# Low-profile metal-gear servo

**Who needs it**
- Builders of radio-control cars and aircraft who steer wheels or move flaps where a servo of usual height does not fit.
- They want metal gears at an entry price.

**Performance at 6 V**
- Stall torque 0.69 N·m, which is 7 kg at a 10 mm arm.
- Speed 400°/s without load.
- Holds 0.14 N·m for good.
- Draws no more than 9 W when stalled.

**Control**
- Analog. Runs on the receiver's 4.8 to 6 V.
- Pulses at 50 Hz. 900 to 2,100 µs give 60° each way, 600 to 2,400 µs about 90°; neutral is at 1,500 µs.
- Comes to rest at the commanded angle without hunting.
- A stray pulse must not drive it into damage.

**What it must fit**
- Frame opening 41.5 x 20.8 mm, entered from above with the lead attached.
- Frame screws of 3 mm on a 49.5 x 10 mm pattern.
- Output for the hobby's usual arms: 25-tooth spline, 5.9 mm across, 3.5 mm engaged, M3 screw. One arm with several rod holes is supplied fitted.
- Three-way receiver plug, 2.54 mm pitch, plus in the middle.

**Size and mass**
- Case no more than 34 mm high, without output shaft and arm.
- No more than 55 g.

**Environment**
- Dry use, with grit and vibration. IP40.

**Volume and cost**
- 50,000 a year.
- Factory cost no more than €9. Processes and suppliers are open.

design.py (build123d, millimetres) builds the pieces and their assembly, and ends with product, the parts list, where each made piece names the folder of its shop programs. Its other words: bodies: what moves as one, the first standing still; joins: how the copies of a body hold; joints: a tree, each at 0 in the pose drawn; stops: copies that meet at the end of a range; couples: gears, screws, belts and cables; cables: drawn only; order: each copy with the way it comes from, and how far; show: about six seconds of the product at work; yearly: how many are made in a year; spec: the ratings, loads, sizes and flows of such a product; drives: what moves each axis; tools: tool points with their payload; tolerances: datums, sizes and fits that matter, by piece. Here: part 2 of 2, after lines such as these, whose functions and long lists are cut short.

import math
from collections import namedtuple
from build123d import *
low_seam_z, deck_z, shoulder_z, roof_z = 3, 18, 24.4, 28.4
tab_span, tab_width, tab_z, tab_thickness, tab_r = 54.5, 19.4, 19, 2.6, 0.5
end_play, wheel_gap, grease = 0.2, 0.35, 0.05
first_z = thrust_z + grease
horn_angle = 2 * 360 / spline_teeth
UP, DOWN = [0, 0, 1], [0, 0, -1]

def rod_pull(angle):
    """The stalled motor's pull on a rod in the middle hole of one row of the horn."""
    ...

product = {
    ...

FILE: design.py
    "order": [
        {"put": ["Middle case-1"]},
        {"put": ["Deck bush-1", "Pin bush-3"], "from": UP, "travel": 6},
        {"group": "first gear", "steps": [{"put": ["First wheel-1"]}, {"put": ["First pinion-1"], "from": UP, "travel": 5}]},
        # The first gear drops into its nest; with its pin pressed in, nothing falls out when the case is turned over
        {"put": ["@first gear"], "path": [[0, 0, deck_z + grease - first_z], [0, -22, 0]]},
        {"put": ["Centre pin-1"], "from": UP, "travel": 12},
        {"put": ["Potentiometer body-1", "Potentiometer shaft-1"], "from": DOWN, "travel": 30},
        {"put": ["Potentiometer screw-1", "Potentiometer screw-2"], "from": DOWN, "travel": 20},
        {"group": "motor", "steps": [
            {"put": ["Motor can-1", "Motor rotor-1"]},
            {"put": ["Motor pinion-1"], "from": UP, "travel": 5},
            {"put": ["Insulating film-1"], "from": DOWN, "travel": 5}]},
        {"put": ["@motor"], "from": DOWN, "travel": 22},
        {"put": ["Strain relief-1"], "from": DOWN, "travel": 10},
        {"put": ["Board-1"], "from": DOWN, "travel": 10},
        # The plug comes crimped on the lead, which is threaded through the strain relief and then soldered
        {"put": ["Plug-1"], "from": [0, 1, 0], "travel": 10},
        {"put": ["Lower inner ring-1", "Lower outer ring-1"], "from": UP, "travel": 10},
        {"put": ["Output gear-1"], "from": UP, "travel": 12},
        {"group": "second gear", "steps": [
            {"put": ["Second pinion-1"]},
            {"put": ["End pin-1"], "from": UP, "travel": 9},
            {"put": ["Hat wheel-1"], "from": DOWN, "travel": 7}]},
        {"put": ["@second gear"], "from": UP, "travel": 12},
        {"group": "third gear", "steps": [
            {"put": ["Third pinion-1"]},
            {"put": ["Third wheel-1"], "from": UP, "travel": 5},
            {"put": ["Bush-1"], "from": UP, "travel": 7}]},
        {"put": ["@third gear"], "from": UP, "travel": 16},
        {"group": "cover", "steps": [
            {"put": ["Gear cover-1"]},
            {"put": ["Pin bush-1", "Pin bush-2"], "from": DOWN, "travel": 12},
            {"put": ["Upper inner ring-1", "Upper outer ring-1"], "from": DOWN, "travel": 14}]},
        {"put": ["@cover"], "from": UP, "travel": 20},
        {"put": ["Bottom cover-1"], "from": DOWN, "travel": 10},
        {"put": [f"Case screw-{n}" for n in range(1, 5)], "from": DOWN, "travel": 25},
        {"put": ["Horn-1"], "from": UP, "travel": 8},
        {"put": ["Horn screw-1"], "from": UP, "travel": 10},
    ],
    "show": [
        {"move": {"output": 60}, "seconds": 1},
        {"move": {"output": -60}, "seconds": 1.5},
        {"move": {"output": 30}, "seconds": 1.2},
        {"move": {"output": -30}, "seconds": 1},
        {"move": {"output": 0}, "seconds": 1},
    ],
    "spec": {
        "size": [tab_span, None, None],
        "grams": 46,
        "mates": [["Output gear-1", "M3"]],
        "volts": 6,
        "watts": 9,
        "ip": 40,
        "loads": [{"joint": "output", "newton_metres": 0.69}, rod_pull(horn_angle), rod_pull(horn_angle + 180)],
    },
}
